Subject: heavy six-axis arm for our rental fleet

Hello,

We rent robots to foundries, packers and body shops. We need a floor-mounted six-axis industrial arm for handling, palletising and spot welding, 300 a year. It must carry 165 kg, with the load's centre up to 250 mm ahead of the tool flange, and reach 2,750 mm from the first axis to the wrist centre.

From base to flange the axes must turn ±170, -60 to +85, -120 to +155, ±360, ±125 and ±360 degrees, at 125, 113, 125, 180, 175 and 280 degrees a second. Repeatability is to be 0.1 mm. With its wrist straight, the arm must enter a 350 mm square window until the flange is 700 mm inside.

Hirers are rough. If one of the first three axes runs into the end of its travel at full load and speed, no main piece may break, and the arm must work again next day. It must hold its load when power fails, and keep its position count while unplugged. A fitter must be able to change any motor on site without dismantling the arm. Sealing is IP54.

It stands on our 1,000 mm square floor plates, which have eight M20 threads on a 640 mm circle, 14 degrees either side of each diagonal. Tools fit ISO 9409-1-125-6-M10. Our own cabinets run on 400 V and end in three size 24B plugs, two for power and one for signals. The arm may weigh 1,350 kg at most, for our truck cranes.

We aim at 40,000 euros each, without the cabinet.

We understand that you have machining, grinding, gear cutting, sheet metal, welding and printing in house, and buy from foundries, forges, moulders, extruders, platers and drive makers.

Regards,
Fleet purchasing

# The design

**What 165 kg asks of each joint**

I set the shoulder 336 mm ahead of axis 1 and 745 up, the lower arm at 1,170, and the wrist centre 1,224 along and 250 above the elbow. The flange lies 243 beyond the wrist centre.

The tool's centre is then 493 mm from axis 5: 165 x 9.81 x 0.493 = 798 N m. From axis 3 it is √(1,717² + 250²) = 1,735 mm away, so the tool alone asks 2,810 N m. With the forearm's own weight I estimate 4,070. Axis 2 carries all this and the lower arm, about 10,400 N m at full forward lean.

A parallelogram linkage could keep the elbow's drive low down. But its bars fall into line within 180 degrees, and the elbow must turn 275. So motor 3 rides on the elbow.

**Holding up the lower arm**

Without help, motor 2 would need 10,400 / (159 x 0.8) = 82 N m continuously, and a reducer nearly twice the size. That works against the price. A counterweight for half the moment, on a 0.6 m lever, weighs 5,200 / (9.81 x 0.6) = 880 kg and breaks the mass limit.

A nitrogen cylinder does it for little weight. Its bore is 63 mm. Charged to 132 bar it pushes with 13.2 x 3,117 mm² = 41 kN, rising to about 53 kN as the arm leans forward. It acts on a pin 110 mm from axis 2. In all work ahead of the arm the drive is left with an estimated 5,230 N m, against 5,880 rated.

The cylinder stands to one side, so it tilts reducer 2: 60 kN x 0.177 m = 10,600 N m after a fast move. Its main bearings take 13,500. Beyond a lean of 45 degrees the controller must therefore limit axis 1 to 2,800 N m.

If the gas leaks away, the brake still holds: 80 x 159 = 12,700 N m. A pressure switch stops the arm below 120 bar.

**A wrist that fits the window**

A motor across the wrist would add 222 mm to its width of 277, too much for 350. All three wrist motors therefore sit behind the elbow and drive through concentric tubes of 54, 35 and 22 mm. Mitre gears turn the motion into reducers 5 and 6.

Each tube is fixed at its gear, and the two inner ones slide on keys at the front, so no tolerances add up along a metre of length. The price is coupling: axis 4 also turns the inner shafts, and the controller must take that out.

**Motors and reducers**

Each axis has a bought servo motor with brake and multi-turn encoder, and a bought cycloidal reducer whose own bearings carry the link. Belts would be cheaper but stretch, which does not suit 0.1 mm.

Overall ratios of 144, 159, 144, 100, 102 and 64 bring the asked speeds to the motors' 3,000 rpm or just under it. Axis 3, for example, has 41 x 144 x 0.8 = 4,720 N m against 4,070 needed. Axes 4 and 5 have 1,140 and 1,000 against 798 plus the wrist's own weight. Axis 6 has 490, which holds 165 kg 300 mm off its centre. Axis 1 carries no weight and has 7,850 N m at peak for acceleration.

**Crashes that should cost only a spare**

Rigid stops would pass the blow into the castings. Behind the encoder limits I put pieces that give way.

- Axis 1: a soft steel tongue on the turret meets a block on the base ring. It bends at 150 kN. With the brake it should take 6.9 kJ, but the stretched arm brings ½ x 3,010 kg m² x (2.18 rad/s)² = 7.2. Of that inertia 165 x 3.24² = 1,730 is the tool's, and the rest an estimate. Of the 150 x 0.26 = 39 kN m at axis 1, most goes through reducer 2, whose bearings take 13.5. At that moment the stop would have to give way for about 7.2 / 13.5 = 0.53 rad, or 140 mm, and the tongue hangs only 90 mm below its pad.
- Axis 2: a folding damper takes 100 kN x 36 mm = 3.6 kJ. The brake adds 12,700 x 36 / 203 = 2.3 kJ. The blow is at most 4.5, and the weight that the gas does not balance adds up to 6,100 x 0.177 = 1.1. So 5.9 kJ stands against 5.6, too close for an estimate, and only if the brake grips at once. The 100 kN also goes nearly whole into reducer 2's bearings, which take 60.
- Axis 3: a steel blade takes 60 kN x 30 mm = 1.8 kJ, and the brake 60 x 144 x 30 / 200 = 1.3. The tool brings ½ x 165 x (1.735 x 2.18)² = 1.2, the forearm about 0.4, and their weight up to 4,070 x 30 / 200 = 0.6. Reducer 3's bearings are still to be checked for the 60 kN.

The tongue and blade have 0.3 mm of play on their dowels, so that any spare fits. Their stops can shift by up to about 0.2 degrees.

**Iron links, hollow and cored**

The large pieces are ductile iron, sand-cast. At 300 a year patterns pay, and cores give closed boxes that a weldment would need many plates and seams for. Aluminium would save weight, but has under half the stiffness and costs more, and the mass limit does not demand it. Walls are 14 mm in the lower arm and elbow and 11 in the forearm. Patterns need 1.5 degrees of draft on most faces, and machined pads where things bolt on.

The lower arm is too long for our machining centre. Its holes are drilled in a jig and its fits are ground.

The balancer's bracket carries 60 kN on a short web, so it is cast in 42CrMo4. Spur gears are hobbed and case-hardened 16MnCr5 with unground flanks. Mitre gears are bought. Pins are 42CrMo4; plates are laser- or flame-cut.

**Fourteen cables through the turning joints**

Three 24B sockets sit on a plate at the rear of the base. Twelve motor cables, an earth and the pressure switch's lead rise through a 60 mm plastic liner in axis 1. A collar clamps them at the top, so that ±170 degrees of twist spreads over about 1 m and no pull reaches a plug. Nine go on through a 45 mm conduit into the lower arm, where the earth ends; the other eight follow it in a free loop round the elbow. Nothing runs along the forearm.

A board in the base, with two lithium cells, feeds the encoders while the arm is unplugged.

**Assembly and service**

The order is base, ring and reducer 1; turret; lower arm with reducer 2; elbow with reducer 3. Forearm and wrist are built on the bench and bolted on. The balancer goes on before it is charged.

Each motor comes off outward after four screws. Motors 2 and 3 also need a grease plug and one centre screw taken out from the far side. The arm must be propped first, because each brake leaves with its motor. As the gas can also throw an empty arm up, it must be let out through the charging valve before motor 2 comes off, and filled in again afterwards.

**Check against the brief**

- Payload 165 kg at 250 mm: missed in one corner. Ahead of the arm it holds by calculation, but leaning back past 35 degrees with the forearm level and backward, axis 2 needs up to 6,100 N m, 4% over its reducer's life rating. Reducer 2 must be rated for at least that, at a higher price. Motor 2 gives 48 x 159 x 0.8 = 6,106 continuously, with nothing to spare, so its heat in that corner is to be tested.
- Reach: met. The lower arm stops at 85 degrees and so gives 1,166 of its 1,170 mm: 336 + 1,166 + 1,249 = 2,751. With the shoulder at 330 it would be 5 mm short. The balancer's rear pin stands 533 mm behind the shoulder and can't be further off, as the piston has only 4 mm left before its gland.
- Ranges: met; the stops of the first three axes lie just outside them.
- Speeds: met for each axis alone. With all three wrist axes flat out together, motors 5 and 6 would need 3,035 and 3,050 rpm, so the controller must slow such moves by 2%.
- Repeatability: to be tested. Gear play at axis 6 is about 0.95 arcmin, or 0.07 mm at 250 mm radius.
- Window: met, 279 x 260 mm.
- Crash: missed on axes 1 and 2 by calculation. Stops that yield further at less force must replace the tongue and the dampers, the balancer's stroke must leave room for the dampers' longer travel, and reducer 2's bearings must carry either blow on top of the balancer's 60 kN and 10,600 N m. All stops are to be tested; the spares are single-use.
- Holding on power failure: met by the brakes, with 12,700 N m against 10,400 at axis 2 without gas, 8,640 against 4,070 at axis 3, and 2,000 against 798 plus the wrist's weight at axes 4 and 5.
- Position count unplugged: met by the cells; their life is to be tested.
- Motor change: met by layout, with nitrogen at hand to refill the balancer after motor 2; the time is to be tested.
- IP54: to be tested.
- Floor plate: met. The anchors match and the sockets end 450 mm behind axis 1.
- Tool flange and cabinet plugs: met in size, with six M10 on a 125 mm circle and three 24B sockets. Whether the cabinets' contacts and drives suit the arm isn't shown; their pin layout and currents must be asked of the buyer.
- Mass: met, 1,200 kg by estimate against 1,350.
- Volume, 300 a year: the cast links and bought drives suit it.
- Price: not costed, so 40,000 euros isn't shown; castings, drives and our own hours must be added up before release. The gas balancer with its smaller drive, the iron castings and the unground gears serve it.

**Open points**

The model that follows still lacks the stop that must replace axis 1's tongue, softer dampers for axis 2, and a reducer 2 with the rating and the bearings that the check asks for. All three hold up its release.

design.py (build123d, millimetres) builds the pieces and their assembly, and ends with product, the parts list, where each made piece names the folder of its shop programs. Its other words: bodies: what moves as one, the first standing still; joins: how the copies of a body hold; joints: a tree, each at 0 in the pose drawn; stops: copies that meet at the end of a range; loops: pins that close a linkage; couples: gears, screws, belts and cables; cables: drawn only; order: each copy with the way it comes from, and how far; show: about six seconds of the product at work; stands: false if it is held, hung or bolted down; mounted: what a wall, door or bench holds; yearly: how many are made in a year; spec: the ratings, loads, sizes and flows of such a product; drives: what moves each axis; tools: tool points with their payload; tolerances: datums, sizes and fits that matter, by piece. Part 1 of 5:

FILE: design.py
"""Six-axis floor-mounted arm: 165 kg payload, 2,750 mm reach, gas balancer, in-line wrist."""
import math
from dataclasses import dataclass, replace
from functools import cache

from build123d import *


# ---------------------------------------------------------------- skeleton
# Each link is drawn with x forward (along the forearm), y to the robot's left and z up (along the lower arm).
SHOULDER_X, SHOULDER_Z = 336, 745
ARM_LENGTH, FOREARM_OFFSET, FOREARM_LENGTH, FLANGE_X = 1170, 250, 1224, 243
LEAN, DIP = 30, 9
ROBOT = Rot(0, 0, -90)
ARM_ON_TURRET = Pos(SHOULDER_X, 0, SHOULDER_Z) * Rot(0, -LEAN, 0)
ARM = ROBOT * ARM_ON_TURRET
ELBOW = ARM * Pos(0, 0, ARM_LENGTH) * Rot(0, LEAN + DIP, 0)
FOREARM_ON_ELBOW = Pos(0, 0, FOREARM_OFFSET)
FOREARM = ELBOW * FOREARM_ON_ELBOW
WRIST_ON_FOREARM = Pos(FOREARM_LENGTH, 0, 0)
WRIST = FOREARM * WRIST_ON_FOREARM

PITCH = {3: 0.5, 4: 0.7, 5: 0.8, 6: 1, 8: 1.25, 10: 1.5, 12: 1.75, 16: 2}  # ISO 261 coarse
CLEARANCE = {3: 3.4, 4: 4.5, 5: 5.5, 6: 6.6, 8: 9, 10: 11, 12: 13.5, 16: 17.5}  # ISO 273 medium
HEAD = {3: (5.5, 2.5), 4: (7, 3), 5: (8.5, 4), 6: (10, 5), 8: (13, 6), 10: (16, 8), 12: (18, 10), 16: (24, 14)}  # ISO 4762: across, key
COUNTERBORE = {5: 10, 6: 11, 8: 15, 10: 18, 12: 20, 16: 26}
SPOT_FACE = 2  # how deep a screw head's seat is cut into cast skin
KEYWAY = {6: (6, 3.5, 2.8), 8: (7, 4, 3.3), 10: (8, 5, 3.3)}  # DIN 6885, by width: height, depth in the shaft, depth in the hub
LEAD_IN, EDGE_BREAK, PILOT_PLAY, SLIP, DRAFT = 0.8, 0.5, 0.06, 0.04, 1.5
SNUG, TIGHT, FIRM, HARD = 0.01, 0.02, 0.03, 0.04  # press fits: ball bearings' rings, sleeves and small dowels, large dowels, roller bearings' outer rings
DOWEL_TRAVEL, SPARE_PLAY = 1, 0.3  # what a dowel's slot allows each way; the play of the dowels in a stop that is replaced after a crash
UP = (Align.CENTER, Align.CENTER, Align.MIN)
DOWN = (Align.CENTER, Align.CENTER, Align.MAX)


def on_x(x, way=1, y=0, z=0):
    """A face that looks along x; its own x points up."""
    return Plane((x, y, z), x_dir=(0, 0, 1), z_dir=(way, 0, 0))


def on_y(y, way=-1, x=0, z=0):
    """A face that looks along y; its own x points forward."""
    return Plane((x, y, z), x_dir=(1, 0, 0), z_dir=(0, way, 0))


def on_z(z, way=1, x=0, y=0):
    return Plane((x, y, z), x_dir=(1, 0, 0), z_dir=(0, 0, way))


def polar(r, angle):
    return r * math.cos(math.radians(angle)), r * math.sin(math.radians(angle))


def circle_of(r, count, start=0.0):
    return tuple(polar(r, start + 360 * k / count) for k in range(count))


def groups_of(count, start, *rows):
    """Equal groups of holes round a centre; each row is a radius and the angles within one group."""
    return tuple(polar(r, start + 360 * k / count + a) for k in range(count) for r, angles in rows for a in angles)


def corners(x, y):
    return (x, y), (-x, y), (-x, -y), (x, -y)


@dataclass(frozen=True)
class Holes:
    """Like holes in one face. A tapped hole has its thread to depth, and is drilled three pitches deeper."""
    plane: Plane
    points: tuple
    d: float
    depth: float
    pitch: float = 0
    sink_d: float = 0
    sink: float = 0
    flat: bool = False
    reamed: bool = False
    run_on: float = 0  # how far the drill goes past the reamer

    @property
    def drill(self):
        core = self.d - self.pitch - (0.2 if self.d <= 13 else 0.5) * self.reamed
        return round(core + 0.01, 1) if core <= 13 else round(2 * core) / 2

    @property
    def drilled(self):
        return self.depth + (1.7 if self.flat else 3) * self.pitch + self.run_on

    @property
    def point(self):
        return 0 if self.flat else 0.3 * self.drill

    @property
    def places(self):
        return [self.plane.location * Pos(*p) for p in self.points]

    @property
    def section(self):
        mouth = [(self.sink_d / 2, 0), (self.sink_d / 2, -self.sink), (self.d / 2, -self.sink)] if self.sink else [(self.d / 2, 0)]
        core = [(self.drill / 2, -self.depth), (self.drill / 2, -self.drilled)] if self.drilled > self.depth else []
        return [(0, 0), *mouth, (self.d / 2, -self.depth), *core, (0, -self.drilled - self.point)]

    @property
    def threads(self):
        return [dict(male=False, d=self.d, pitch=self.pitch, **{"from": list(p.position), "to": list((p * Pos(0, 0, -self.depth)).position)}) for p in self.places]

    def at(self, place):
        return replace(self, plane=Plane(place * self.plane.location))


def tapped(plane, points, m, depth):
    return Holes(plane, tuple(points), m, depth, PITCH[m])


def fixing_holes(points, *faces):
    """Sunk holes inside a joint, in line from face to face, by which a casting is screwed down to be milled."""
    return [Holes(face, points, d, depth) for face, through in faces for d, depth in ((16, 5), (CLEARANCE[6], through))]


def port(plane, depth, points=((0, 0),)):
    """M20 x 1.5, for a DIN 908 plug."""
    return Holes(plane, points, 20, depth, 1.5)


def small_port(plane, depth, points=((0, 0),)):
    """M10 x 1, for a DIN 906 plug or a DIN 71412 nipple."""
    return Holes(plane, points, 10, depth, 1)


def gas_port(plane, depth, points=((0, 0),), sink=1.5):
    """M10 x 1, with a spot face for the fitting's sealing ring."""
    return Holes(plane, points, 10, depth, 1, 18, sink)


def zero_hole(plane):
    """Each joint has one in both its links. They stand parallel at the axis's zero, and a gauge with two pins then goes in."""
    return Holes(plane, ((0, 0),), 5, 8, reamed=True)


@dataclass(frozen=True)
class Seat:
    """A round, flat-bottomed recess. One that fits has a lead-in."""
    plane: Plane
    d: float
    depth: float
    fit: bool = True

    @property
    def places(self):
        return [self.plane.location]

    @property
    def section(self):
        mouth = [(self.d / 2 + LEAD_IN, 0), (self.d / 2, -LEAD_IN)] if self.fit else [(self.d / 2, 0)]
        return [(0, 0), *mouth, (self.d / 2, -self.depth), (0, -self.depth)]

    def at(self, place):
        return replace(self, plane=Plane(place * self.plane.location))


@dataclass(frozen=True)
class Bolts:
    """Socket screws through one piece into another. The plane is the joint face and looks toward the heads."""
    plane: Plane
    points: tuple
    m: int
    length: float
    grip: float
    sink: float = 0

    @property
    def clear(self):
        through = self.grip + self.sink
        return Holes(self.plane.offset(through), self.points, CLEARANCE[self.m], through + 0.5, sink_d=COUNTERBORE.get(self.m, 0), sink=self.sink)

    @property
    def tapped(self):
        return tapped(self.plane, self.points, self.m, math.ceil(self.length - self.grip + 1.5 * PITCH[self.m]))

    @property
    def places(self):
        return [self.plane.location * Pos(*p, self.grip) for p in self.points]

    def at(self, place):
        return replace(self, plane=Plane(place * self.plane.location))


@dataclass(frozen=True)
class Dowels:
    """Hardened pins across a joint. The plane is the face of the piece that they are pressed into. The other piece may take them with play, or take the first in a slot that points at the second."""
    plane: Plane
    points: tuple
    d: int
    length: float
    pressed: float
    play: float = 0
    slotted: bool = False

    @property
    def tight(self):
        return Holes(self.plane, self.points, self.d - (TIGHT if self.d < 18 else FIRM), self.pressed, flat=True, reamed=True, run_on=1)

    @property
    def loose(self):
        points = tuple((x, -y) for x, y in self.points[self.slotted:])
        return Holes(Plane(self.plane.location * Rot(180, 0, 0)), points, self.d + self.play, self.length - self.pressed + 1, flat=True, reamed=True, run_on=1)

    @property
    def slot(self):
        """The middle of the slot's mouth; its x lies along the slot."""
        first, second = (place.position for place in self.tight.places)
        return Plane(first, x_dir=second - first, z_dir=-self.plane.z_dir)

    @property
    def places(self):
        return [place * Pos(0, 0, -self.pressed) for place in self.tight.places]


@dataclass(frozen=True)
class Turned:
    """A turned shape along z. Outside and inside are runs of (from z, diameter); grooves are (from z, width, diameter); a lead is the (z, height, length) of a slope into a bore, a ramp that of one onto a seat, and a nose the (height, length) of a cone on the last end."""
    outside: tuple
    end: float
    inside: tuple = ()
    grooves: tuple = ()
    inner_grooves: tuple = ()
    chamfer: float = EDGE_BREAK
    lead: tuple = ()
    nose: tuple = ()
    ramp: tuple = ()

    def side(self, runs, way):
        """The corners of one side from the first end to the last, with every standing edge broken."""
        points, ends = [], [z for z, _ in runs[1:]] + [self.end]
        for k, ((z0, d), z1) in enumerate(zip(runs, ends)):
            r = d / 2
            for z, along, other in ((z0, 1, k - 1), (z1, -1, k + 1)):
                step = way * (r - runs[other][1] / 2) if 0 <= other < len(runs) else math.inf
                c = min(self.chamfer, step) if d and step > 0 else 0
                slope = self.ramp if way > 0 else self.lead
                height, length = slope[1:] if slope[:1] == (z,) and step > 0 else self.nose if way > 0 and self.nose and z == self.end else (c, c)
                points += [(r - way * height, z), (r, z + along * length)][::along] if height else [(r, z)]
        return [p for p, q in zip(points, points[1:] + [None]) if p != q]

    @property
    def section(self):
        return self.side(self.outside, 1) + self.side(self.inside or ((self.outside[0][0], 0),), -1)[::-1]

    def diameter(self, z, inside=False):
        return [d for start, d in (self.inside if inside else self.outside) if start <= z][-1]


@dataclass(frozen=True)
class Teeth:
    module: float
    count: int
    start: float
    end: float

    @property
    def tip(self):
        return self.module * (self.count + 2)


@dataclass(frozen=True)
class Key:
    """A DIN 6885 key on the +x side of a shaft along z. Form A has round ends; form B has square ones, and bears on all its length."""
    width: int
    length: float
    shaft: float
    z: float
    form: str = "A"

    @property
    def way(self):
        """The length of its keyway in the shaft."""
        return self.length + self.width * (self.form == "B")

    @property
    def plane(self):
        return Plane((self.shaft / 2 - KEYWAY[self.width][1], 0, self.z), x_dir=(0, 0, 1), z_dir=(1, 0, 0))

    @property
    def reach(self):
        return self.shaft / 2 + KEYWAY[self.width][2]


@dataclass(frozen=True)
class Motor:
    """A servo motor with brake and encoder: its face lies on z = 0, its shaft points up, its plugs lie on +x."""
    square: float
    length: float
    spigot: float
    bolt_circle: float
    m: int
    flange: float
    key: Key
    shaft_length: float
    cap: float
    grams: float
    name: str
    power_plug: Turned

    def bolts(self, length):
        return Bolts(on_z(0, -1), circle_of(self.bolt_circle / 2, 4, 45), self.m, length, self.flange)

    @property
    def end_thread(self):
        """DIN 332-2, in the shaft's end."""
        return tapped(on_z(self.shaft_length), ((0, 0),), *((10, 24) if self.key.shaft > 30 else (8, 19)))

    def draw_bolt(self, length, grip):
        """Draws a gear against the shaft's shoulder."""
        return Bolts(self.end_thread.plane, self.end_thread.points, self.end_thread.d, length, grip)

    @property
    def seat(self):
        return Seat(on_z(0, -1), self.spigot, 6)

    @property
    def sockets(self):
        """The faces of the power and the encoder socket."""
        return on_x(self.square / 2 + 22, 1, 0, 54 - self.length), on_x(0.32 * self.square + 8, 1, 0, -self.length - self.cap / 2)

    @property
    def plugs(self):
        return self.power_plug, PLUG


@dataclass(frozen=True)
class Reducer:
    """A two-stage cycloidal reducer with its own main bearings and lip seal: the output face lies on z = 0 and looks up."""
    output: float
    nose: float
    flange: float
    spigot: float
    flange_top: float
    mount: float
    length: float
    case_screws: tuple  # points, thread, length
    output_screws: tuple  # points, thread, length, grip, counterbore
    bore: tuple
    input: Turned
    ratio: float
    grams: float
    kind: str
    torque: float  # rated, N m; it bears 2.5 times as much in starting and stopping
    pilot: float = 4

    @property
    def name(self):
        return f"cycloidal reducer, {self.kind}, {self.torque:,} N m, ratio {self.ratio}"

    @property
    def case_bolts(self):
        return Bolts(on_z(-self.mount), *self.case_screws, self.mount - self.flange_top)

    @property
    def output_bolts(self):
        return Bolts(on_z(0), *self.output_screws)

    def case_seat(self, depth):
        return Seat(on_z(-self.mount), self.spigot, depth)

    @property
    def output_seat(self):
        return Seat(on_z(-self.pilot, -1), self.output, self.pilot)

    @property
    def ring_z(self):
        return -self.mount - 8


SERVO = "AC servo motor {} mm, {} kW, {} N m rated, {} peak, 3000 rpm at most, 400 V, 24 V brake for {} N m, PTC thermistor as thermal protector, multi-turn absolute encoder"
PLUG = Turned(((2, 28), (14, 24), (22, 18)), 26, ((2, 23), (11, 0)), chamfer=1)  # M23 x 1
POWER_PLUG = Turned(((2, 46), (16, 38), (28, 26)), 34, ((2, 40), (13, 0)), chamfer=1)  # M40 x 1.5
PLUG_PITCH = {PLUG: 1, POWER_PLUG: 1.5}
MAIN_MOTOR = Motor(180, 200, 114.3, 200, 12, 20, Key(10, 50, 35, 46), 79, 42, 26000, SERVO.format(180, 5.5, 35, 88, 48), POWER_PLUG)
SHOULDER_MOTOR = replace(MAIN_MOTOR, length=240, grams=32000, name=SERVO.format(180, 7.5, 48, 119, 80))
ELBOW_MOTOR = replace(MAIN_MOTOR, length=220, grams=29000, name=SERVO.format(180, 6.5, 41, 102, 60))
WRIST_MOTOR = Motor(130, 182, 110, 145, 8, 14, Key(8, 50, 24, 36), 65, 40, 13500, SERVO.format(130, 3, 14.3, 36, 20), PLUG)
FLANGE_MOTOR = replace(WRIST_MOTOR, length=130, key=Key(6, 18, 22, 16), shaft_length=26, grams=9500, name=SERVO.format(130, 2, 9.6, 28, 12) + ", short shaft")
MOTOR_FLUTE, MOTOR_END_SHIELD, SEAM = (6, 3), 24, (2, 1.5)  # flutes and seams: width, depth
MOTOR_BOX, MOTOR_SPIGOT_H, MOTOR_SHOULDER = 52, 4, 6
DRAW_BOLT = MAIN_MOTOR.draw_bolt(35, 18)  # holds a reducer's input gear on the motor shaft

INPUT_KEYS = {4: Key(8, 32, 53, -80), 5: Key(6, 20, 20, -78.5, "B"), 6: Key(6, 16, 20, -65, "B")}
REDUCER = {
    1: Reducer(290, 320, 364, 320, 26, 48, 112, (circle_of(171, 16, 11.25), 12, 40), (circle_of(116, 12, 15), 16, 50, 26, 0), ((-112, 80), (-92, 146)),
               Turned(((-90, 144),), 46, ((-90, 84),)), 40.3, 62000, "hollow", 3140),
    2: Reducer(270, 300, 356, 300, 51, 94, 134, (circle_of(164, 18, 10), 12, 65), (groups_of(4, 0, (116, (-21, -7, 7, 21))), 16, 60, 36, 0), ((-134, 70),),
               Turned(((-132, 30), (-64, 56)), 26, ((-132, 18), (-61, 11), (-43, 35))), 159, 78000, "solid, main bearings for 13,500 N m and 60 kN", 5880),
    3: Reducer(236, 270, 320, 270, 60, 82, 124, (circle_of(148, 16, 11.25), 12, 40), (groups_of(3, 30, (104, (-21, -7, 7, 21)), (82, (-16, 0, 16))), 12, 80, 58, SPOT_FACE), ((-124, 58),),
               Turned(((-147, 56),), -60, ((-147, 35), (-78, 11))), 144, 52000, "solid", 4900),
    4: Reducer(194, 204, 244, 200, 31, 51, 76, (groups_of(4, 45, (113, (-22, -11, 0, 11, 22))), 8, 35), (groups_of(3, 90, (83, (-32, -16, 0, 16, 32))), 10, 50, 32, 0),
               ((-76, 70), (-38, 42), (-8, 76)), Turned(((-99, 68),), -40, ((-99, 53), (-57, 42), (-47, 52))), 50, 14500, "hollow", 1220),
    5: Reducer(144, 164, 204, 160, 35, 51, 66, (circle_of(92, 12, 15), 8, 30), (groups_of(3, 0, (60, (-30, -10, 10, 30)), (42, (-15, 15))), 8, 35, 19, SPOT_FACE), ((-66, 34), (-20, 0)),
               Turned(((-89.5, 20), (-68, 32)), -21), 51, 8200, "solid", 1000, 3),
    6: Reducer(124, 140, 172, 136, 22, 36, 54, (circle_of(78, 16, 11.25), 6, 25), (groups_of(3, 0, (38, (-30, 0, 30))), 10, 30, 11, 20), ((-54, 34), (-20, 0)),
               Turned(((-73.5, 20), (-56, 32)), -21), 45, 5300, "solid", 600, 3),
}
RING_CORD, RING_GROOVE = 3, (4, 2.5)  # O-rings and their grooves: width, depth; squeezed by a sixth
REDUCER_2_SEAMS = (-66, -80)
REDUCER_2_WINDOWS = Holes(on_z(-REDUCER[2].length, -1), circle_of(46, 6), 40, 7, flat=True)  # in the web that carries the input; grease passes through them
JACKING_HOLES = [Holes(on_z(-REDUCER[4].flange_top), circle_of(113, 4, start), d, 21, flat=True) for start, d in ((0, 8), (8, 6))]
REDUCER_1 = on_z(300).location
REDUCER_2 = on_y(-56, 1).location  # on the lower arm
REDUCER_3 = on_y(-232).location  # on the elbow
REDUCER_4 = on_x(1004).location  # on the forearm
REDUCER_5 = on_y(-130).location * Rot(0, 0, 180)  # on the wrist body
REDUCER_6 = on_x(212).location  # on the tilting housing
SHOULDER = Pos(SHOULDER_X, 0, SHOULDER_Z)
ARM_HEAD = Pos(0, 0, ARM_LENGTH)

# ---------------------------------------------------------------- base and ring
FOOT_R, FOOT_T, BASE_H = 356, 22, 226
DRUM = ((274, FOOT_T), (270, 192), (230, BASE_H))
RIB_OUTLINE = ((351, FOOT_T), (322, 160), (304, 194), (270, 214), (232, BASE_H - 1))
RIB_WIDTHS, BASE_BLEND = {0: 146, 90: 124, 270: 124}, 4
BASE_ROOM = ((252, 0), (249, 166), (229, 184), (186, 184), (172, 160), (46, 160))
RIB_ROOF_Z = 176  # the top of the hollow in each rib
SUMP_R, SUMP_Z, BASE_SEAL = 166, 176, (80, 100, 10)  # the grease room under reducer 1, shut round the cable tube
DRAIN, DRAIN_RIB_W = Rot(0, 0, 146) * on_x(270.5, 1, 0, SUMP_Z + 5).location, 28
DRAIN_PORT, DRAIN_WAY = small_port(Plane(DRAIN), 12), Holes(Plane(DRAIN), ((0, 0),), 9, 106)
BOX_X, BOX_W, BOX_H, BOX_STEP, BOX_WALL = -414, 272, 236, ((-338, 236), (-308, 150), (-230, 150)), 16
BOX_WINDOW, BOX_WINDOW_Z = (216, 170, 14), 118
BULKHEAD, BULKHEAD_T, BULKHEAD_HOLE = Plane((-276, 30, 75), x_dir=(0, -1, 0), z_dir=(-1, 0, 0)), 10, 100  # shuts the box off from the drum
GROMMET = Turned(((-BULKHEAD_T - 3, 110), (-BULKHEAD_T, BULKHEAD_HOLE + 2), (0, 110)), 3)
GROMMET_HOLES = {(n, encoder): (22 * ((n - 1) % 3 - 1), y) for n in range(1, 7) for encoder, y in enumerate((26, -10) if n < 4 else (6, -24))} | {"earth": (38, -2), "switch": (-38, -2)}
POWER_D, ENCODER_D, BATTERY_D, EARTH_D, SWITCH_D, CONDUIT_D = {1: 16, 2: 16, 3: 16, 4: 10, 5: 10, 6: 10}, 7, 2.2, 4.2, 5, 45
CABLE_D = {(n, encoder): ENCODER_D if encoder else d for n, d in POWER_D.items() for encoder in (0, 1)} | {"earth": EARTH_D, "switch": SWITCH_D}
# Where each cable lies. Those for the arm make a bundle of 34 in the conduit's bore of 41, and fill 46% of it; in axis 1 they stand further apart, beside those for the turret
CONDUIT_LAY = {(3, 0): (-8.5, 0), (4, 0): (3.5, -11.5), (5, 0): (11.5, 2.5), (6, 0): (3, 9.5), (3, 1): (-6, 12), (4, 1): (-6, -12), (5, 1): (11.5, -6.5), (6, 1): (3.5, -2), "earth": (11, 10.5)}
TUBE_LAY = {key: (1.12 * x - 10, 1.12 * y) for key, (x, y) in CONDUIT_LAY.items()} | {(1, 0): (17, 11), (1, 1): (6, 23), (2, 0): (17, -11), (2, 1): (6, -23), "switch": (25, 0)}
POST_D, TERMINAL, TERMINAL_T, TERMINAL_TUBE = 22, (5.3, 8.5, 16), 1.7, 4.8  # ring terminals: hole, palm, reach
LOCK_WASHER = (5.3, 10, 0.6)  # its teeth are not drawn
BASE_EARTH = Bolts(Plane((-288, 98, 118), x_dir=(0, 0, -1), z_dir=(-1, 0, 0)), ((0, 0),), 5, 10, TERMINAL_T + LOCK_WASHER[2])
CLIP_W, CLIP_T, CLIP_H, CLIP_REACH = 15, 2, 25.5, 36  # clips for the conduit: width, both legs, its axis over the post and beside the screw
ANCHORS = Holes(on_z(FOOT_T), groups_of(4, 45, (320, (-14, 14))), 22, FOOT_T + 1)  # for M20
BASE_SEAT = Seat(on_z(SUMP_Z), *BASE_SEAL[1:])
RING_R, RING_TOP, NOTCH_W, NOTCH_R, NOTCH_Z = 229, 290, 52, 193, 258
RING_BLOCK, RING_GUSSET = (302, 48, 252), (292, 229)  # reach, width, underside
RING_BOLTS = Bolts(on_z(BASE_H), circle_of(208, 16)[1:], 16, 55, NOTCH_Z - BASE_H - SPOT_FACE, SPOT_FACE)
RING_DOWELS = Dowels(RING_BOLTS.plane, (polar(208, 0), polar(208, 191.25)), 12, 28, 16, slotted=True)
RING_SEATS = Seat(on_z(RING_TOP), 368, 38, False), REDUCER[1].case_seat(27).at(REDUCER_1)
ZERO_1_Y = 14
RING_ZERO = zero_hole(on_x(RING_BLOCK[0], 1, ZERO_1_Y, 271))

PLATE, PLATE_CORNER_R, PLATE_T, GASKET_T = (256, 208), 8, 4.76, 2  # connector plate
PLATE_FACE = Plane((BOX_X, 0, BOX_WINDOW_Z), x_dir=(0, -1, 0), z_dir=(-1, 0, 0))
PLATE_BOLTS = Bolts(PLATE_FACE, tuple((59.5 * i, 47.5 * k) for i in range(-2, 3) for k in range(-2, 3) if 2 in (abs(i), abs(k))), 6, 16, GASKET_T + PLATE_T)  # all round, on a milled seat
SOCKET_AT, SOCKET_CUTOUT, SOCKET_FLANGE, SOCKET_T, SOCKET_GASKET_T = ((-72, 0), (-14, 0), (44, 0)), (36, 112), (44, 140), 5, 1
SOCKET_HOLES = corners(16, 65)  # size 24B bulkhead housing: 32 x 130
SOCKET_BOLTS = Bolts(on_z(PLATE_T), tuple((x + u, y + v) for x, y in SOCKET_AT for u, v in SOCKET_HOLES), 4, 10, SOCKET_GASKET_T + SOCKET_T)
POWER_CONTACTS, SIGNAL_CONTACTS = ((5, 14, 15, 2, 5, -14), (2.5, 6, 7, 4, 2, 40)), ((1.6, 5, 5.6, 6, 18, 0),)  # across, both pitches, both counts, middle
HATCH, HATCH_WINDOW, POCKET_DEPTH = (110, 162, 6), (84, 136, 6), 32  # the cells' own pocket in the box's left side
HATCH_FACE = Plane((-355, 164, 107), x_dir=(-1, 0, 0), z_dir=(0, 1, 0))
HATCH_BOLTS = Bolts(HATCH_FACE, (*corners(48.5, 74.5), (48.5, 0), (-48.5, 0)), 4, 16, GASKET_T + PLATE_T)
HATCH_PAD = ((-413, 0), (-296, 0), (-300, 188), (-410, 188))  # x, z
POCKET_FLOOR = HATCH_FACE.offset(-POCKET_DEPTH)
LEAD_HOLE = Holes(POCKET_FLOOR, ((8, 57),), 12, 14)
BOARD, BOARD_T, BOARD_AT, STANDOFF_H = (76, 110), 1.6, (0, -10), 10
BOARD_HOLES, BOARD_HOLE_D = corners(33, 50), 3.2
STANDOFF_HOLES = tapped(POCKET_FLOOR, [(BOARD_AT[0] + u, BOARD_AT[1] + v) for u, v in BOARD_HOLES], 3, 6)
BOARD_FACE = Plane(POCKET_FLOOR.location * Pos(*BOARD_AT, STANDOFF_H))
BOARD_BOLTS = Bolts(BOARD_FACE, BOARD_HOLES, 3, 6, BOARD_T)
CELL_AT, HOLDER_PEGS, HOLDER_PEG_D = ((7, 26), (26, 26)), ((6, -2.75), (-6, -49.23)), 2.64  # AA holders, from their plus ends
BOARD_PLUGS = {f"J{n}": (-24, 14 * (n - 3.5)) for n in range(1, 7)}  # one for each encoder

# ---------------------------------------------------------------- turret
TURRET_Z, FLOOR_Z, RIM_Z = 296, 326, 376
TURRET_PARTING, UPRIGHT_PARTING = 345, -36  # z where the mould splits, and y where the upright's two cores meet; the walls are drafted from there
BOWL_X, BOWL_R, BOWL_WALL = 48, 285, 20
DECK, DECK_T = ((-240, 370), (100, 370), (330, 482)), 24
DECK_FRONT = (215, FLOOR_Z - 1), (340, FLOOR_Z - 1), (340, 470), (290, 460), (270, 380)
DECK_HOLES, DECK_HOLE_D, DECK_HOLE_H = ((-176, 60), (-110, 165), (150, 180), (160, -180), (20, -215)), 52, 114  # for the cores
UPRIGHT_ROOT, UPRIGHT_ROOT_W = ((100, FLOOR_Z - 1), (170, FLOOR_Z - 1), (170, 390), (100, 360)), 190  # solid from the gear case to the upright
NOSE = ((300, 133), (335, 92), (385, 64), (450, 55))  # plan: from the bowl to the upright
BOWL_TOP = ((-60, 374), (30, 390), (120, 434), (210, 490), (290, 538), (400, 574))
CHIN = ((235, TURRET_Z), (300, 320), (345, 356), (420, 458), (486, 560))
UPRIGHT_R, UPRIGHT_Y, UPRIGHT_BACK, LEDGE = 178, (-60, 50), 168, (494, 562)
CUP_R, CUP_Y = 158, -19
SIDE_POCKET, SIDE_POCKET_DEPTH = ((322, 505), (431, 505), (476, 603), (452, 612), (395, 559), (322, 538)), 22
CHIN_WINDOW, CHIN_WINDOW_Z = (76, 108), 436
UPRIGHT_ROOMS = {66: ((190, FLOOR_Z), (262, FLOOR_Z), (312, 366), (312, 470), (298, 495), (298, 660), (190, 660)), 26: ((290, 480), (405, 480), (474, 596), (474, 660), (290, 660))}  # by width
SHELF, SHELF_Z = ((-312, -364), (-156, -364), (-118, -268), (-60, -230), (-60, -100), (-312, -100)), (344, RIM_Z)
SHELF_RIB, SHELF_RIB_H = ((-276, -336), (-170, -336), (-110, -240), (-110, -120), (-190, -104), (-276, -104)), 23
SIDE_PAD, SIDE_PAD_RISE, SIDE_PAD_AT = (214, 60, 48), 4, (-26, 271, TURRET_PARTING - 24)
SIDE_PAD_HOLES = tuple((30 * k, -14 + 8 * (k % 2 != 0)) for k in range(-3, 4))
BOWL_BLENDS = {(-90, -249, 361): 20, (81, 283, 327): 8, (81, -283, 327): 8}  # where the shelf and the side pads run into the bowl: radii
UPRIGHT_BLEND = {(241, 50, 439): 20}  # where the upright's left side runs into the deck
ZERO_FACE, ZERO_PLATE, ZERO_PLATE_T = on_x(298, 1, 0, 307.5), (21, 88), 7.94  # the plate that carries the turret's zero hole
ZERO_BOLTS = Bolts(ZERO_FACE, ((0, -28), (0, 0), (0, 28)), 5, 12, ZERO_PLATE_T - 5, 5)
SHOULDER_BLOCK = ((474, 630), (506, 630), (524, 650), (524, 690), (508, 690), (498, 660))
SHOULDER_PAD = on_x(SHOULDER_X + UPRIGHT_R + 7, 1, -32, SHOULDER_Z + 4)
# Behind the encoders' limits lie three stops that give way and are then replaced, so that no casting breaks. At rated load and speed axis 1 brings 7.2 kJ, axis 2 2.8 to 4.5 and axis 3 1.6.
# Axis 2: one of two crash dampers on the lower arm meets a buffer 1.5 degrees past the range. It folds at 100 kN over 36 mm; with the brake that is 5.8 kJ, before the piston reaches either end.
STOP_LEANS, BUFFER, BUFFER_AT = (86.5, -61.5), (40, 20, 18), (203, -84)  # across, height, stud; radius, y
STOP_RAYS, DAMPER, DAMPER_LEAD = (86.5, 147.5), (44, 56, 18), 25  # on the arm, each damper stands square to its ray and reaches this far past it
STOP_BLOCK, STOP_BLOCK_H = ((150, -60), (174, -60), (174, -104), (224, -104), (224, UPRIGHT_PARTING), (165, 4), (150, 4)), (40, 60)  # radius, y
# Axis 1: a tongue of soft steel hangs from the turret's rear, and meets the ring's block half a degree past the range. It bends at 150 kN; by 50 degrees it has taken 5.5 kJ, and the brake 1.4 more. That is 0.3 too little, and too hard a blow for reducer 2's bearings: a softer stop must replace it
TONGUE_FACE, TONGUE_T, TONGUE = on_x(-244, -1, 0, 357), 31.75, ((-117, 16), (-55, 16), (-19, 22), (-19, 90), (19, 90))  # height and half width
TONGUE_BOLTS, TONGUE_DOWELS = Bolts(TONGUE_FACE, ((0, -42), (0, 42)), 10, 50, TONGUE_T), Dowels(TONGUE_FACE, ((0, -70), (0, 70)), 20, 55, 24, SPARE_PLAY)
TONGUE_PAD, TONGUE_PAD_Z, SEAT_CUTTER = (39, 196), (330, 373), 15.875  # depth and width as cast; the mill that faces it
TONGUE_SEAT = (*((TONGUE_FACE.origin.X, y, TONGUE_PAD_Z[0] - 1) for y in (-TONGUE[-1][1] - 1, 110)), RIM_Z - TONGUE_PAD_Z[0])  # a milled face: the ends of its inner edge, and its height
ZERO_SEAT = (*((ZERO_FACE.origin.X, y, ZERO_FACE.origin.Z + ZERO_PLATE[0] / 2 + 0.5) for y in (-56, 56)), ZERO_PLATE[0] + 2)
GEAR_ROOM_R, GEAR_RIM_R, GEAR_RIM_FLAT, MOTOR_1_Y, PINION_ROOM_R = 135, 162, 148, 160, 44
COVER_T, PEDESTAL_Z, TUBE_TOP, TURRET_BORE, UPRIGHT_BORE = 12, 450, 396, 156, 72
COVER_NECK_R, PEDESTAL_T = 66, 32
MOTOR_1 = on_z(PEDESTAL_Z, -1, 0, MOTOR_1_Y).location * Rot(0, 0, -90)
MOTOR_2 = on_y(-20, -1, SHOULDER_X, SHOULDER_Z).location
MAIN_MOTOR_BOLTS = MAIN_MOTOR.bolts(40)
COVER_BOLTS = Bolts(on_z(RIM_Z), (*(polar(149, a) for a in (35, 145, 190, 235, 280, 325)),), 8, 25, COVER_T)
COVER_DOWEL = Dowels(on_z(RIM_Z), ((0, 218),), 8, 20, 12)  # clocks the cover, which the cable tube centres
TUBE_BOLTS = Bolts(on_z(RIM_Z + COVER_T), circle_of(51, 3), 6, 16, 8)
CABLE_TUBE = Turned(((158, 79.9), (359, 80 - SLIP / 2), (371, 85.94), (RIM_Z + COVER_T, 116)), TUBE_TOP, ((158, 66), (TUBE_TOP - 4, 72)), ((197, 4, 75),), chamfer=1)
# Where the harness leaves the tube, a slit collar squeezes a rubber insert round each cable. The twist of axis 1 spreads over the 1 m from there to the base's grommet, and no pull reaches a plug.
# A plastic liner with round mouths keeps the cables off the steel
LINER, LINER_MOUTH_R = Turned(((150, 65.4), (TUBE_TOP - 4, 71.4)), TUBE_TOP - 0.4, ((150, 60),), chamfer=0), 2.4
COLLAR, COLLAR_T, COLLAR_EARS, COLLAR_SLIT, INSERT_D = (66, 88), 19.05, (62, 28), 3, 67  # bore and outside; the ears' reach and width
COLLAR_BOLTS = Bolts(on_z(TUBE_TOP), (polar(51, 60), polar(51, -60)), 6, 25, COLLAR_T)
PINCH_BOLT = Bolts(on_y(COLLAR_SLIT / 2, -1, 9 - COLLAR_EARS[0], TUBE_TOP + COLLAR_T / 2), ((0, 0),), 6, 25, (COLLAR_EARS[1] + COLLAR_SLIT) / 2)
CENTRE_TEETH, PINION_1_TEETH = Teeth(2.5, 100, 343, 371), Teeth(2.5, 28, 77, 109)
CENTRE_GEAR = Turned(((343, CENTRE_TEETH.tip),), 371, ((343, 144.04), (346, 94), (361, 100 - SNUG)))
CENTRE_BOLTS = Bolts(on_z(346), circle_of(61, 6), 8, 30, 16, 9)
PINION_1 = Turned(((MOTOR_SHOULDER, 58), (77, PINION_1_TEETH.tip)), 109, ((MOTOR_SHOULDER, MAIN_MOTOR.key.shaft), (80, 44)))
PINION_WASHER = (10.5, 40, 4)
PINION_1_BOLT = MAIN_MOTOR.draw_bolt(25, PINION_WASHER[2] + 1)
COVER_PORTS = small_port(on_z(RIM_Z + COVER_T), COVER_T + 2, ((-100, 0), (100, 0)))  # grease in, air out
TURRET_CLIP = Bolts(on_z(552, 1, 240, 128).rotated((0, 0, -68)), ((0, 0),), 6, 10, CLIP_T)
UPRIGHT_BOSS = SHOULDER * Rot(0, -120.5, 0) * on_x(UPRIGHT_R + 4, 1, -38).location  # grease leaves reducer 2 on the motor's side
UPRIGHT_PORT, UPRIGHT_WAY = port(Plane(UPRIGHT_BOSS), 17), Holes(Plane(UPRIGHT_BOSS), ((0, 0),), 13, UPRIGHT_R + 6 - UPRIGHT_BORE / 2)

# ---------------------------------------------------------------- balancer
# Nitrogen on a bore of 63: 1.4 l, charged to 132 bar with the rod out. It pushes with 41 to 53 kN, and with 60 kN (193 bar) after a fast move. A switch in the gauge stops the arm under 120 bar.
# Weight and a tool of 165 kg with its centre 250 from the flange ask at most 4,070 N m of axis 3, which is rated 4,720, and 6,380 sin(lean) + 4,070 of axis 2; its brake holds all 10,430 without gas.
# Axis 2's drive, rated 5,880, is left with 5,230 at most in all work ahead. Only leaning back past 35 with the forearm level and backward does it get more: up to 6,100, its motor's continuous torque.
# The thrust tilts reducer 2 with 10,600 N m at most; beyond a lean of 45 the controller keeps axis 1 to 2,800 N m, so that the sum stays under the reducer's 13,500.
BALANCER_Y, PIVOT, CRANK_PIN, BORE = -300, (-197, 551), (107, 25), 63
REAR_BEARING, ROD_BEARING, BEARING_HALF = (50, 90, 28), (40, 80, 28), 14  # sealed spherical roller bearings, which follow the pins as these spring
BRACKET_FOOT, BRACKET_FOOT_AT, BRACKET_T = (150, 222), (-233, -244), 25
BRACKET_WEB, BRACKET_WEB_Y, BRACKET_BOSS_R, BRACKET_BOSS_Y = (-268, -162), (-256, -210), 50, (-260, -200)
BRACKET_BOLTS = Bolts(on_z(SHELF_Z[1], 1, *BRACKET_FOOT_AT), corners(52, 88), 16, 30, 9, 16)
BRACKET_DOWELS = Dowels(BRACKET_BOLTS.plane, ((0, 76), (0, -76)), 20, 40, 23, slotted=True)  # both carry the balancer's thrust, which stands square to the slot
REAR_EYE = Turned(((-39, 156),), 39, ((-39, 80), (-BEARING_HALF, REAR_BEARING[1] - HARD)), chamfer=1)
REAR_EYE_HOLES = tapped(on_z(39), [polar(69, a) for a in (75, 90, 105, 180, 255, 270, 285)], 6, 10)
REAR_EYE_FLAT, ROD_EYE_R, ROD_EYE_W, ROD_EYE_NECK, ROD_EYE_HALF = 62, 49, 38.1, 145, 25
REAR_STUD, ROD_STUD = (16, 1), (24, 1.5)  # they only hold the eyes on: the thrust goes through their shoulders
REAR_EYE_THREAD = Holes(on_x(REAR_EYE_FLAT), ((0, 0),), REAR_STUD[0], 13.5, REAR_STUD[1], flat=True)
ROD_EYE_THREAD = Holes(on_x(-ROD_EYE_NECK, -1), ((0, 0),), ROD_STUD[0], 36, ROD_STUD[1], flat=True)
# A nipple in each eye feeds the groove in its bearing's outer ring
REAR_NIPPLE, ROD_NIPPLE = small_port(on_x(-REAR_EYE.outside[0][1] / 2, -1), 9), small_port(on_y(-ROD_EYE_HALF, -1, -90), 9)
REAR_EYE_WAY, ROD_EYE_WAYS = Holes(REAR_NIPPLE.plane, ((0, 0),), 6, 35), (Holes(ROD_NIPPLE.plane, ((0, 0),), 6, ROD_EYE_HALF + 2), Holes(ROD_EYE_THREAD.plane.offset(-38), ((0, 0),), 6, 69))
CHAMBER_RIBS = tuple((z, 2, 149) for z in range(74, 166, 7))  # the grooves between its fine ribs; a plain band lies ahead of them
GAS_CHAMBER = Turned(((50, REAR_STUD[0]), (REAR_EYE_FLAT, 150)), 190, ((50, 0), (80, 116), (154, 120)), ((60, 2, 14.4), *CHAMBER_RIBS), ((154, 6, 121),), 1, (154, 1, 3))
BARREL = Turned(((138, 115.9), (156, 120), (190, 124)), 386, ((138, 100), (168, BORE)), ((142.5, 5.5, 111), (184, 6, 117)), chamfer=1, lead=(168, 2, 7.5))
BARREL_THREAD = (120, 2)
BACK_UP_RING = (BARREL.grooves[0][2], GAS_CHAMBER.inside[1][1], 1.4)  # behind the O-ring, it shuts the gap between barrel and chamber: bore, outside, width
GLAND = Turned(((358, BORE - PILOT_PLAY), (386, 124)), 402, ((358, 55), (398, 58)), chamfer=1)
GLAND_BOLTS = Bolts(on_z(386), circle_of(51, 4, 45), 8, 20, 7, 9)
SEAL_GROOVES, GUIDE_GROOVE = ((-383, 8, BORE - 10), (-353, 8, BORE - 10)), (-340, 9.7, BORE - 3)
OIL_GROOVE = (-370, 12, 45)  # between the two seals; a felt ring in it holds 12 ml of oil against the bore, whichever way the cylinder slopes
PISTON_ROD = Turned(((-388, BORE - 0.4), (-323, 49.95), (-ROD_EYE_NECK, ROD_STUD[0])), 32 - ROD_EYE_NECK, ((-388, 32), (-205, 0)),
                    (*SEAL_GROOVES, OIL_GROOVE, GUIDE_GROOVE, (-ROD_EYE_NECK, 4, 21.6)), chamfer=1)
GUIDE_RING = (GUIDE_GROOVE[2], BORE - PILOT_PLAY, 9.5)  # keeps the piston off the bore
PISTON_SEAL = tuple((BORE / 2 + r, z) for r, z in ((-6, 0), (-2, 0), (-2, 2), (0.7, 3), (0.7, 4), (-2, 5), (-2, 7), (-6, 7)))  # as sold: it is stretched into its groove, and its crown is squeezed
# The front pin's head stands 0.5 off the boss, so its screws clamp the rod bearing's inner ring between shoulder and spacer with 40 kN; its journal is hardened
PIN_DRAW_GAP = 0.5
FRONT_PIN = Turned(((-128, ROD_BEARING[0] - SNUG), (-46, 48 - SLIP), (PIN_DRAW_GAP, 92)), 8.5, chamfer=1)
FRONT_PIN_BOLTS = Bolts(on_z(0), circle_of(36, 8, 22.5), 5, 12, 3 + PIN_DRAW_GAP, 5)
REAR_PIN, REAR_PIN_Y = Turned(((-139, REAR_BEARING[0] - SLIP), (-26, 58), (1, 120)), 24, chamfer=1), -340
PIN_SPACER, EYE_SPACER = (47.625, 3.5, -84, -74), (57.15, 3.3, -80, -54)  # on the pins, between the inner rings and the iron: across, wall, from, to
REAR_PIN_HOLES = tapped(on_z(REAR_PIN.end), circle_of(36, 4, 20), 8, 12)
KEEPER = Turned(((0, 72),), 10, ((0, 17.5),), chamfer=1)
KEEPER_BOLT = Bolts(on_z(REAR_PIN.outside[0][0], -1), ((0, 0),), 16, 40, 11)
CHARGE_PORT, CHARGE_WAY = gas_port(on_x(62, 1, 0, 206), 16), Holes(on_z(BARREL.inside[1][0], -1), ((44, 0),), 5, 39)
VENT_PORT = gas_port(on_y(62, 1, 0, 352), 34)
SAFETY_PORTS = gas_port(on_x(75, 1, 0, 110), 21, ((-24, 0), (24, 0)))  # for the bursting disc and the gauge

# ---------------------------------------------------------------- lower arm
HEAD_R, WAIST_R, WAIST_Z, ARM_ROOT_Z, ARM_PARTING = 170, 2590, 620, 40, -150
ARM_TAPER, ARM_EDGE_R, ARM_WALL = 6.5, 14, 14
ARM_OUTER = ((-366, 0), (-384, 580), (-341, 1340))  # y, z of the outer face's arc
ARM_INNER = ((-158, 0), (-159, 200), (-171, 400), (-196, 600), (-210, 800), (-215, 1000), (-215, 1340))
ARM_FOOT = ((178, -150), (177, -188), (168, -216), (154, -236))
FOOT_LAND_R, LUG_ROOT_R = 173, 184  # the ground land under reducer 2's flange stands 1 proud; the lugs keep clear of that flange
SCOOP = ((-150, 280), (-62, 282), (-14, 264), (18, 224), (34, 160), (43, 70), (44, 10))
SCOOP_BLEND, SCOOP_BLEND_Z = 40, 287  # where the scoop's floor runs into its roof: radius, and the height of the arc's top
VAULT_R, VAULT_ANGLE, VAULT_SPAN = 63.5, 135, (250, 450)  # along the balancer's line when the rear crash damper has folded: from and to, counted from the pin
BOSS_R, BOSS_Y, CLEVIS_GAP, CLEVIS_R, CLEVIS_SWEEP = 62, (-361, -180), 44, 53, (138, 282)
BOSS_BLEND = 12  # where the boss runs into the beam's front and into the foot
CLEVIS_ROOF, CLEVIS_BLEND = 180, 8  # the slot's roof runs right out through the scoop's wall: its length, and the radius to both cheeks

RECESS_R, RECESS_TAIL, RECESS_Y, HEAD_POCKET_SPAN = 131, (50, 1000), -302, (70, 116, 28)
HEAD_FACE_Y = -215
HEAD_HUB, ARM_FLOOR = ((120, -276), (120, -250), (HEAD_R, -242)), ((-200, 118), (-110, 118), (-110, 226), (20, 226), (20, 200), (110, 118), (200, 118))  # what stands in the arm's hollow at each end
OVAL, OVAL_H, OVAL_PITCH = (124, 50), 4, 60
OVALS = ((-8, 880, 0), (-14, 318, 0), (60, 130, 94))  # x, z, turn
LABEL, LABEL_Z, LABEL_DEPTH = (92, 62), (790, 430), 3
CABLE_SLOT, CABLE_SLOT_AT = (84, 64), (-22, -318)
INNER_WINDOW, INNER_WINDOW_Z = (150, 56), (400, 830)
ARM_CLIPS = Bolts(on_y(CABLE_SLOT_AT[1] - CLIP_H, 1, CABLE_SLOT_AT[0] + CLIP_REACH), ((0, -400), (0, -790)), 6, 10, CLIP_T)  # behind the windows
ARM_EARTH = replace(BASE_EARTH, plane=Plane(ARM_CLIPS.plane.location * Pos(0, -365) * Rot(0, 0, 90)))
ARM_LUG = (56, 40, 222, (-182, -112))  # angle, width, reach, from y to y
DAMPER_LUG, DAMPER_LUG_Y = (178, 226), (-63, -108, -168)  # between the dampers: its root and reach along their rays; y at the tip, where it widens, and in the wall
# Axis 3's stop: a blade of soft steel on the arm's inner side meets the elbow's block or lug. It bends at 60 kN, evenly along its taper, and takes 1.8 kJ in 30 mm
BLADE_FACE, BLADE_T = Plane(ARM_HEAD * Rot(0, 103, 0) * on_y(-172, 1).location), 25.4
BLADE, BLADE_MIDDLE, BLADE_PAD_H = ((184, 12), (218, 12), (262, 20), (272, 30), (368, 30)), 318, 50  # radius and half width
BLADE_BOLTS = Bolts(BLADE_FACE, ((BLADE_MIDDLE, 18), (BLADE_MIDDLE, -18)), 10, 35, BLADE_T - 11, 11)
BLADE_DOWELS = Dowels(BLADE_FACE, ((BLADE_MIDDLE - 29, 0), (BLADE_MIDDLE + 29, 0)), 20, 50, 25, SPARE_PLAY)
FOOT_PADS, RIM_BOSS, RIM_BOSS_Y = ((-62, 0, 46), (0, -108, 32)), (19, 200), -196  # x, z and radius; radius and reach

# ---------------------------------------------------------------- elbow and forearm
BARREL_R, BARREL_Y, ELBOW_BACK, ELBOW_FRONT, ELBOW_WALL = 175, -170, -25, 175, 14
CHEEK_RISE = ((BARREL_Y, 0, -3), (-150, 0.02, -2.5), (-130, 0.22, -2), (-110, 0.58, -1.5), (-85, 0.88, -0.9), (-45, 0.98, 0.1), (0, 1, 1.3))  # y, share of the hump, change of radius
CHEEK_SLANT = (-35, 70, 26)  # the rim falls away below the motor: toward which side, from where, how steeply
CHEEK_HUMP = {15: 4, 30: 22, 45: 62, 60: 112, 75: 104, 90: 44, 105: 8}
WRIST_MOTOR_AT = {4: polar(96, 45), 5: polar(96, -45), 6: polar(70, 180)}  # up, to the right
GEARBOX_CORNERS, GEARBOX_CORNER_R = ((116, 0), (113, 113), (113, -113), (22, 116), (22, -116), (-117, 48), (-117, -48), (-118.5, 0)), 26  # top and bottom are drafted from y = 0
GEARBOX_BLEND, GEARBOX_BLEND_AT, GEARBOX_BLEND_SPAN = 24, (123, -113, 192), (0.02, 0.72)  # where the gearbox runs into the cheek: radius, a point, and shares of that seam from the rear
ELBOW_CUP_R, ELBOW_CUP_TOP, MOTOR_3_Y, MOTOR_6_ROOM = 150, 103, -75, (-82, 97)
HUMP_ROOM = (72, 136, (-74, 176))  # from x to x, about y and z
ELBOW_PAD, ELBOW_PAD_AT = (44, 100), (72, FOREARM_OFFSET + 142)
ELBOW_BLOCK, ELBOW_LUG = (13, 42, 208, (-166, -122)), (-27, 36, 216, (-166, -128))  # they meet the arm's stop blade past the ends of axis 3's range
ELBOW_LUG_BOSS = (11, 10, 198, -152)  # radius, height, where it stands
# A stay holds the conduit's end, so that no pull reaches the plugs. Its clip passes 68 from the lower arm, and the conduit leaves it at 35 degrees to that face: bent to R135 it stays 17 clear
STAY_PAD_Z, STAY_PAD_SIZE = FOREARM_OFFSET + 145, (42, 72, 12)  # along x, and to the left and the right of the middle
STAY_PAD = Plane(Pos(0, 0, STAY_PAD_Z) * Rot(-DRAFT, 0, 0) * Pos(-6, 42) * Rot(0, 0, 55))
STAY, STAY_T, STAY_BEND_R, STAY_LEG, STAY_CORNER_R = (-190, 25, 32), 7.94, 12, 46, 6  # from, to, width
STAY_BOLTS = Bolts(STAY_PAD, ((-15, 0), (15, 0)), 6, 16, STAY_T)
STAY_CLIP = Bolts(Plane((STAY[0], 0, 30), x_dir=(0, 0, -1), z_dir=(-1, 0, 0)), ((0, 0),), 6, 10, CLIP_T)
MOTOR_3 = on_y(MOTOR_3_Y).location * Rot(0, 0, 180)
WRIST_MOTOR_BOLTS = WRIST_MOTOR.bolts(25)
FOREARM_FLANGE_R, FOREARM_FLANGE_X, FOREARM_PILOT, FOREARM_WALL = 128, 201, 190, 11
FOREARM_TUBE = ((101, FOREARM_FLANGE_X), (85, 325), (75, 430), (69, 540), (68, 630), (71, 750), (77, 830), (82, 890))
FOREARM_END = ((82, 890), (92, 903), (118, 911), (122, 915), (122, 953))
NOSE_X, NOSE_R, NOSE_BEARING = 60, 61, (70, 100, 16)
FOREARM_PADS, FOREARM_PAD, FOREARM_PAD_Z, FOREARM_PAD_BLENDS = (352, 520, 748), (32, 96), 86, (2, 4, 4)
FOREARM_BOLTS = Bolts(on_x(ELBOW_FRONT), circle_of(114, 16), 10, 35, 15, 11)
FOREARM_DOWEL = Dowels(FOREARM_BOLTS.plane, (polar(114, 33.75),), 8, 20, 12, play=0.1)  # clocks the forearm, which its spigot centres
FOREARM_WEB, FOREARM_SEAL = (878, 894, 66), (60, 80, 8)  # from, to, bore: web and seal shut reducer 4's grease room
FOREARM_HAUNCH = (74, 914), (60, FOREARM_WEB[1])  # radius, x: the wall thickens from the web to the front flange, which feeds it as it freezes
FOREARM_PORT_X, FOREARM_PORT_ANGLES = 920, (-60, -120)  # grease in and out
FOREARM_PORTS = [small_port(Plane(Rot(angle, 0, 0) * on_z(FOREARM_END[-1][0], 1, FOREARM_PORT_X).location), 12) for angle in FOREARM_PORT_ANGLES]
FOREARM_WAYS = [Holes(hole.plane, hole.points, 8, 50) for hole in FOREARM_PORTS]

# ---------------------------------------------------------------- wrist drive: three concentric shafts
# Each shaft is located by its gear at the elbow, and slides on a key at its front end: nothing is stacked from end to end, and the wrist comes off by its own screws.
# The gears run in one another on C3 and C4 bearings, each ring 0.01 tight, which keep 0.01 to 0.03 of clearance. Nested wave washers in the elbow's rear wall push the
# tail bearing, and through it all three gears and their bearings, forward against their shoulders, also with the forearm upright; nothing can come back further than their 1.2 mm.
ALONG = on_x(0).location
GEAR_TEETH = {4: Teeth(2, 64, 32, 44), 5: Teeth(2, 64, 17, 29), 6: Teeth(2, 41, 2, 14)}
PINION_TEETH = {n: Teeth(2, count, GEAR_TEETH[n].start - ELBOW_BACK - 1, GEAR_TEETH[n].end - ELBOW_BACK + 1) for n, count in ((4, 32), (5, 32), (6, 29))}
HUB_BEARING, GEAR_BEARING, BAR_BEARING, NOSE_BEARING_X = (35, 47, 7), (50, 65, 7), (20, 32, 7), NOSE_X + 2
GEAR = {
    4: Turned(((32, GEAR_TEETH[4].tip), (44, 77), (NOSE_BEARING_X, NOSE_BEARING[0] + SNUG), (79, 69.5)), 108, ((32, GEAR_BEARING[1] - SNUG), (39, 60), (42, 53))),
    5: Turned(((17, GEAR_TEETH[5].tip), (29, 54), (32, GEAR_BEARING[0] + SNUG), (40, 49.5)), 68, ((17, HUB_BEARING[1] - SNUG), (24, 43), (27, 41), (38, 34))),
    6: Turned(((2, GEAR_TEETH[6].tip), (14, 38.5), (17, HUB_BEARING[0] + SNUG), (25, 34.5)), 36, ((2, 22),)),
}
# Each pinion sits without play on its motor's shaft, under its teeth, and a bolt draws it against the shoulder
PINION_MOTOR, PINION_HUB, DRAW_WASHER = {4: WRIST_MOTOR, 5: WRIST_MOTOR, 6: FLANGE_MOTOR}, 40, (8.4, 30, 4)
PINION_BOLTS = {n: motor.draw_bolt(20, DRAW_WASHER[2] + 1) for n, motor in PINION_MOTOR.items()}
SET_SCREW_L, GEAR_SET_Z = 6, {4: 97, 5: 60, 6: 30}
TAIL_SHIM, TAIL_SPRING = (20, 28, 2), (26.4, 31.6, 0.4, 1.6)  # a washer's bore, outside, thickness and fitted height; it is 3 high when free
TAIL_SPRING_COUNT = 5  # they lie wave in wave, so that their forces add
TAIL_STACK = TAIL_SPRING[3] + (TAIL_SPRING_COUNT - 1) * TAIL_SPRING[2]
TAIL_X = GEAR_TEETH[6].start - TAIL_SHIM[2] - BAR_BEARING[2]
TAIL_POCKET = Holes(on_x(-1, 1, 0, FOREARM_OFFSET), ((0, 0),), BAR_BEARING[1] + 0.5, -1 - TAIL_X + TAIL_STACK, flat=True)  # the bearing takes thrust only, and is left free to find the bar's axis


def pinion(teeth, motor):
    """Its hub ends one past the shaft: in a counterbore for the washer, or on a nose ahead of the teeth."""
    hub, bore, seat = ((MOTOR_SHOULDER, PINION_HUB), (teeth.start, teeth.tip)), (MOTOR_SHOULDER, motor.key.shaft), motor.shaft_length + 1
    return Turned(hub, teeth.end, (bore, (seat, DRAW_WASHER[1] + 3))) if seat < teeth.end else Turned((*hub, (teeth.end, PINION_HUB)), seat, (bore,))


def shaft(across, wall, start, hub_end, seat_start, end, seat):
    """A drawn tube that is ground to its seats at both ends; a cone leads its front end into the socket."""
    return Turned(((start, seat - SLIP / 2), (hub_end, across), (seat_start, seat - SLIP / 2)), end, ((start, across - 2 * wall),), chamfer=0, nose=SHAFT_NOSE)


def seal_sleeve(tube, across, start, end):
    """A hardened land for a lip seal. It is so wide that the tube's end and keyway pass the lip untouched, and a cone of 15 degrees then opens it."""
    return Turned(((start, across),), end, ((start, tube.outside[-1][1] - TIGHT),), nose=(1.5, 5.6))


PINION = {n: pinion(PINION_TEETH[n], motor) for n, motor in PINION_MOTOR.items()}
SHAFT_NOSE, SOCKET_LEAD = (1.5, 4), (2, 4)
TUBE_4, TUBE_5 = shaft(53.975, 6.35, 71, 112, 878, 945, 53), shaft(34.925, 5, 40, 72, 946, 1040, 34)
# Bar 6 turns at 2,160 rpm at most. Two guide rings keep it off the bore of tube 5, however both are bowed, and lift its whirling speed above 15,000
BAR_GUIDE, BAR_GUIDE_X = (21.5, 24.5, 25), (370, 720)
BAR_6 = shaft(22.225, 4.8, GEAR_TEETH[6].start, 40, 1036, 1072, 22)
BAR_6 = replace(BAR_6, outside=((TAIL_X, BAR_BEARING[0] + SNUG), *BAR_6.outside), inside=((TAIL_X, BAR_6.inside[0][1]),),
                ramp=(BAR_6.outside[0][0], (BAR_6.outside[0][1] - BAR_BEARING[0] - SNUG) / 2, 4), grooves=tuple((x, BAR_GUIDE[2] + 0.2, BAR_GUIDE[0]) for x in BAR_GUIDE_X))
TUBE_4_KEYS, TUBE_5_KEYS, BAR_6_KEYS = (Key(8, 32, 53, 90), Key(8, 32, 53, 924)), (Key(6, 25, 34, 55), Key(6, 25, 34, 1022)), (Key(6, 25, 22, 19), Key(6, 25, 22, 1055))
TUBE_5_SEAL = (40, 52, 7)  # in reducer 4's input
SEAL_SLEEVE = {4: seal_sleeve(TUBE_4, FOREARM_SEAL[0], 880, 902), 5: seal_sleeve(TUBE_5, TUBE_5_SEAL[0], 950, 972)}
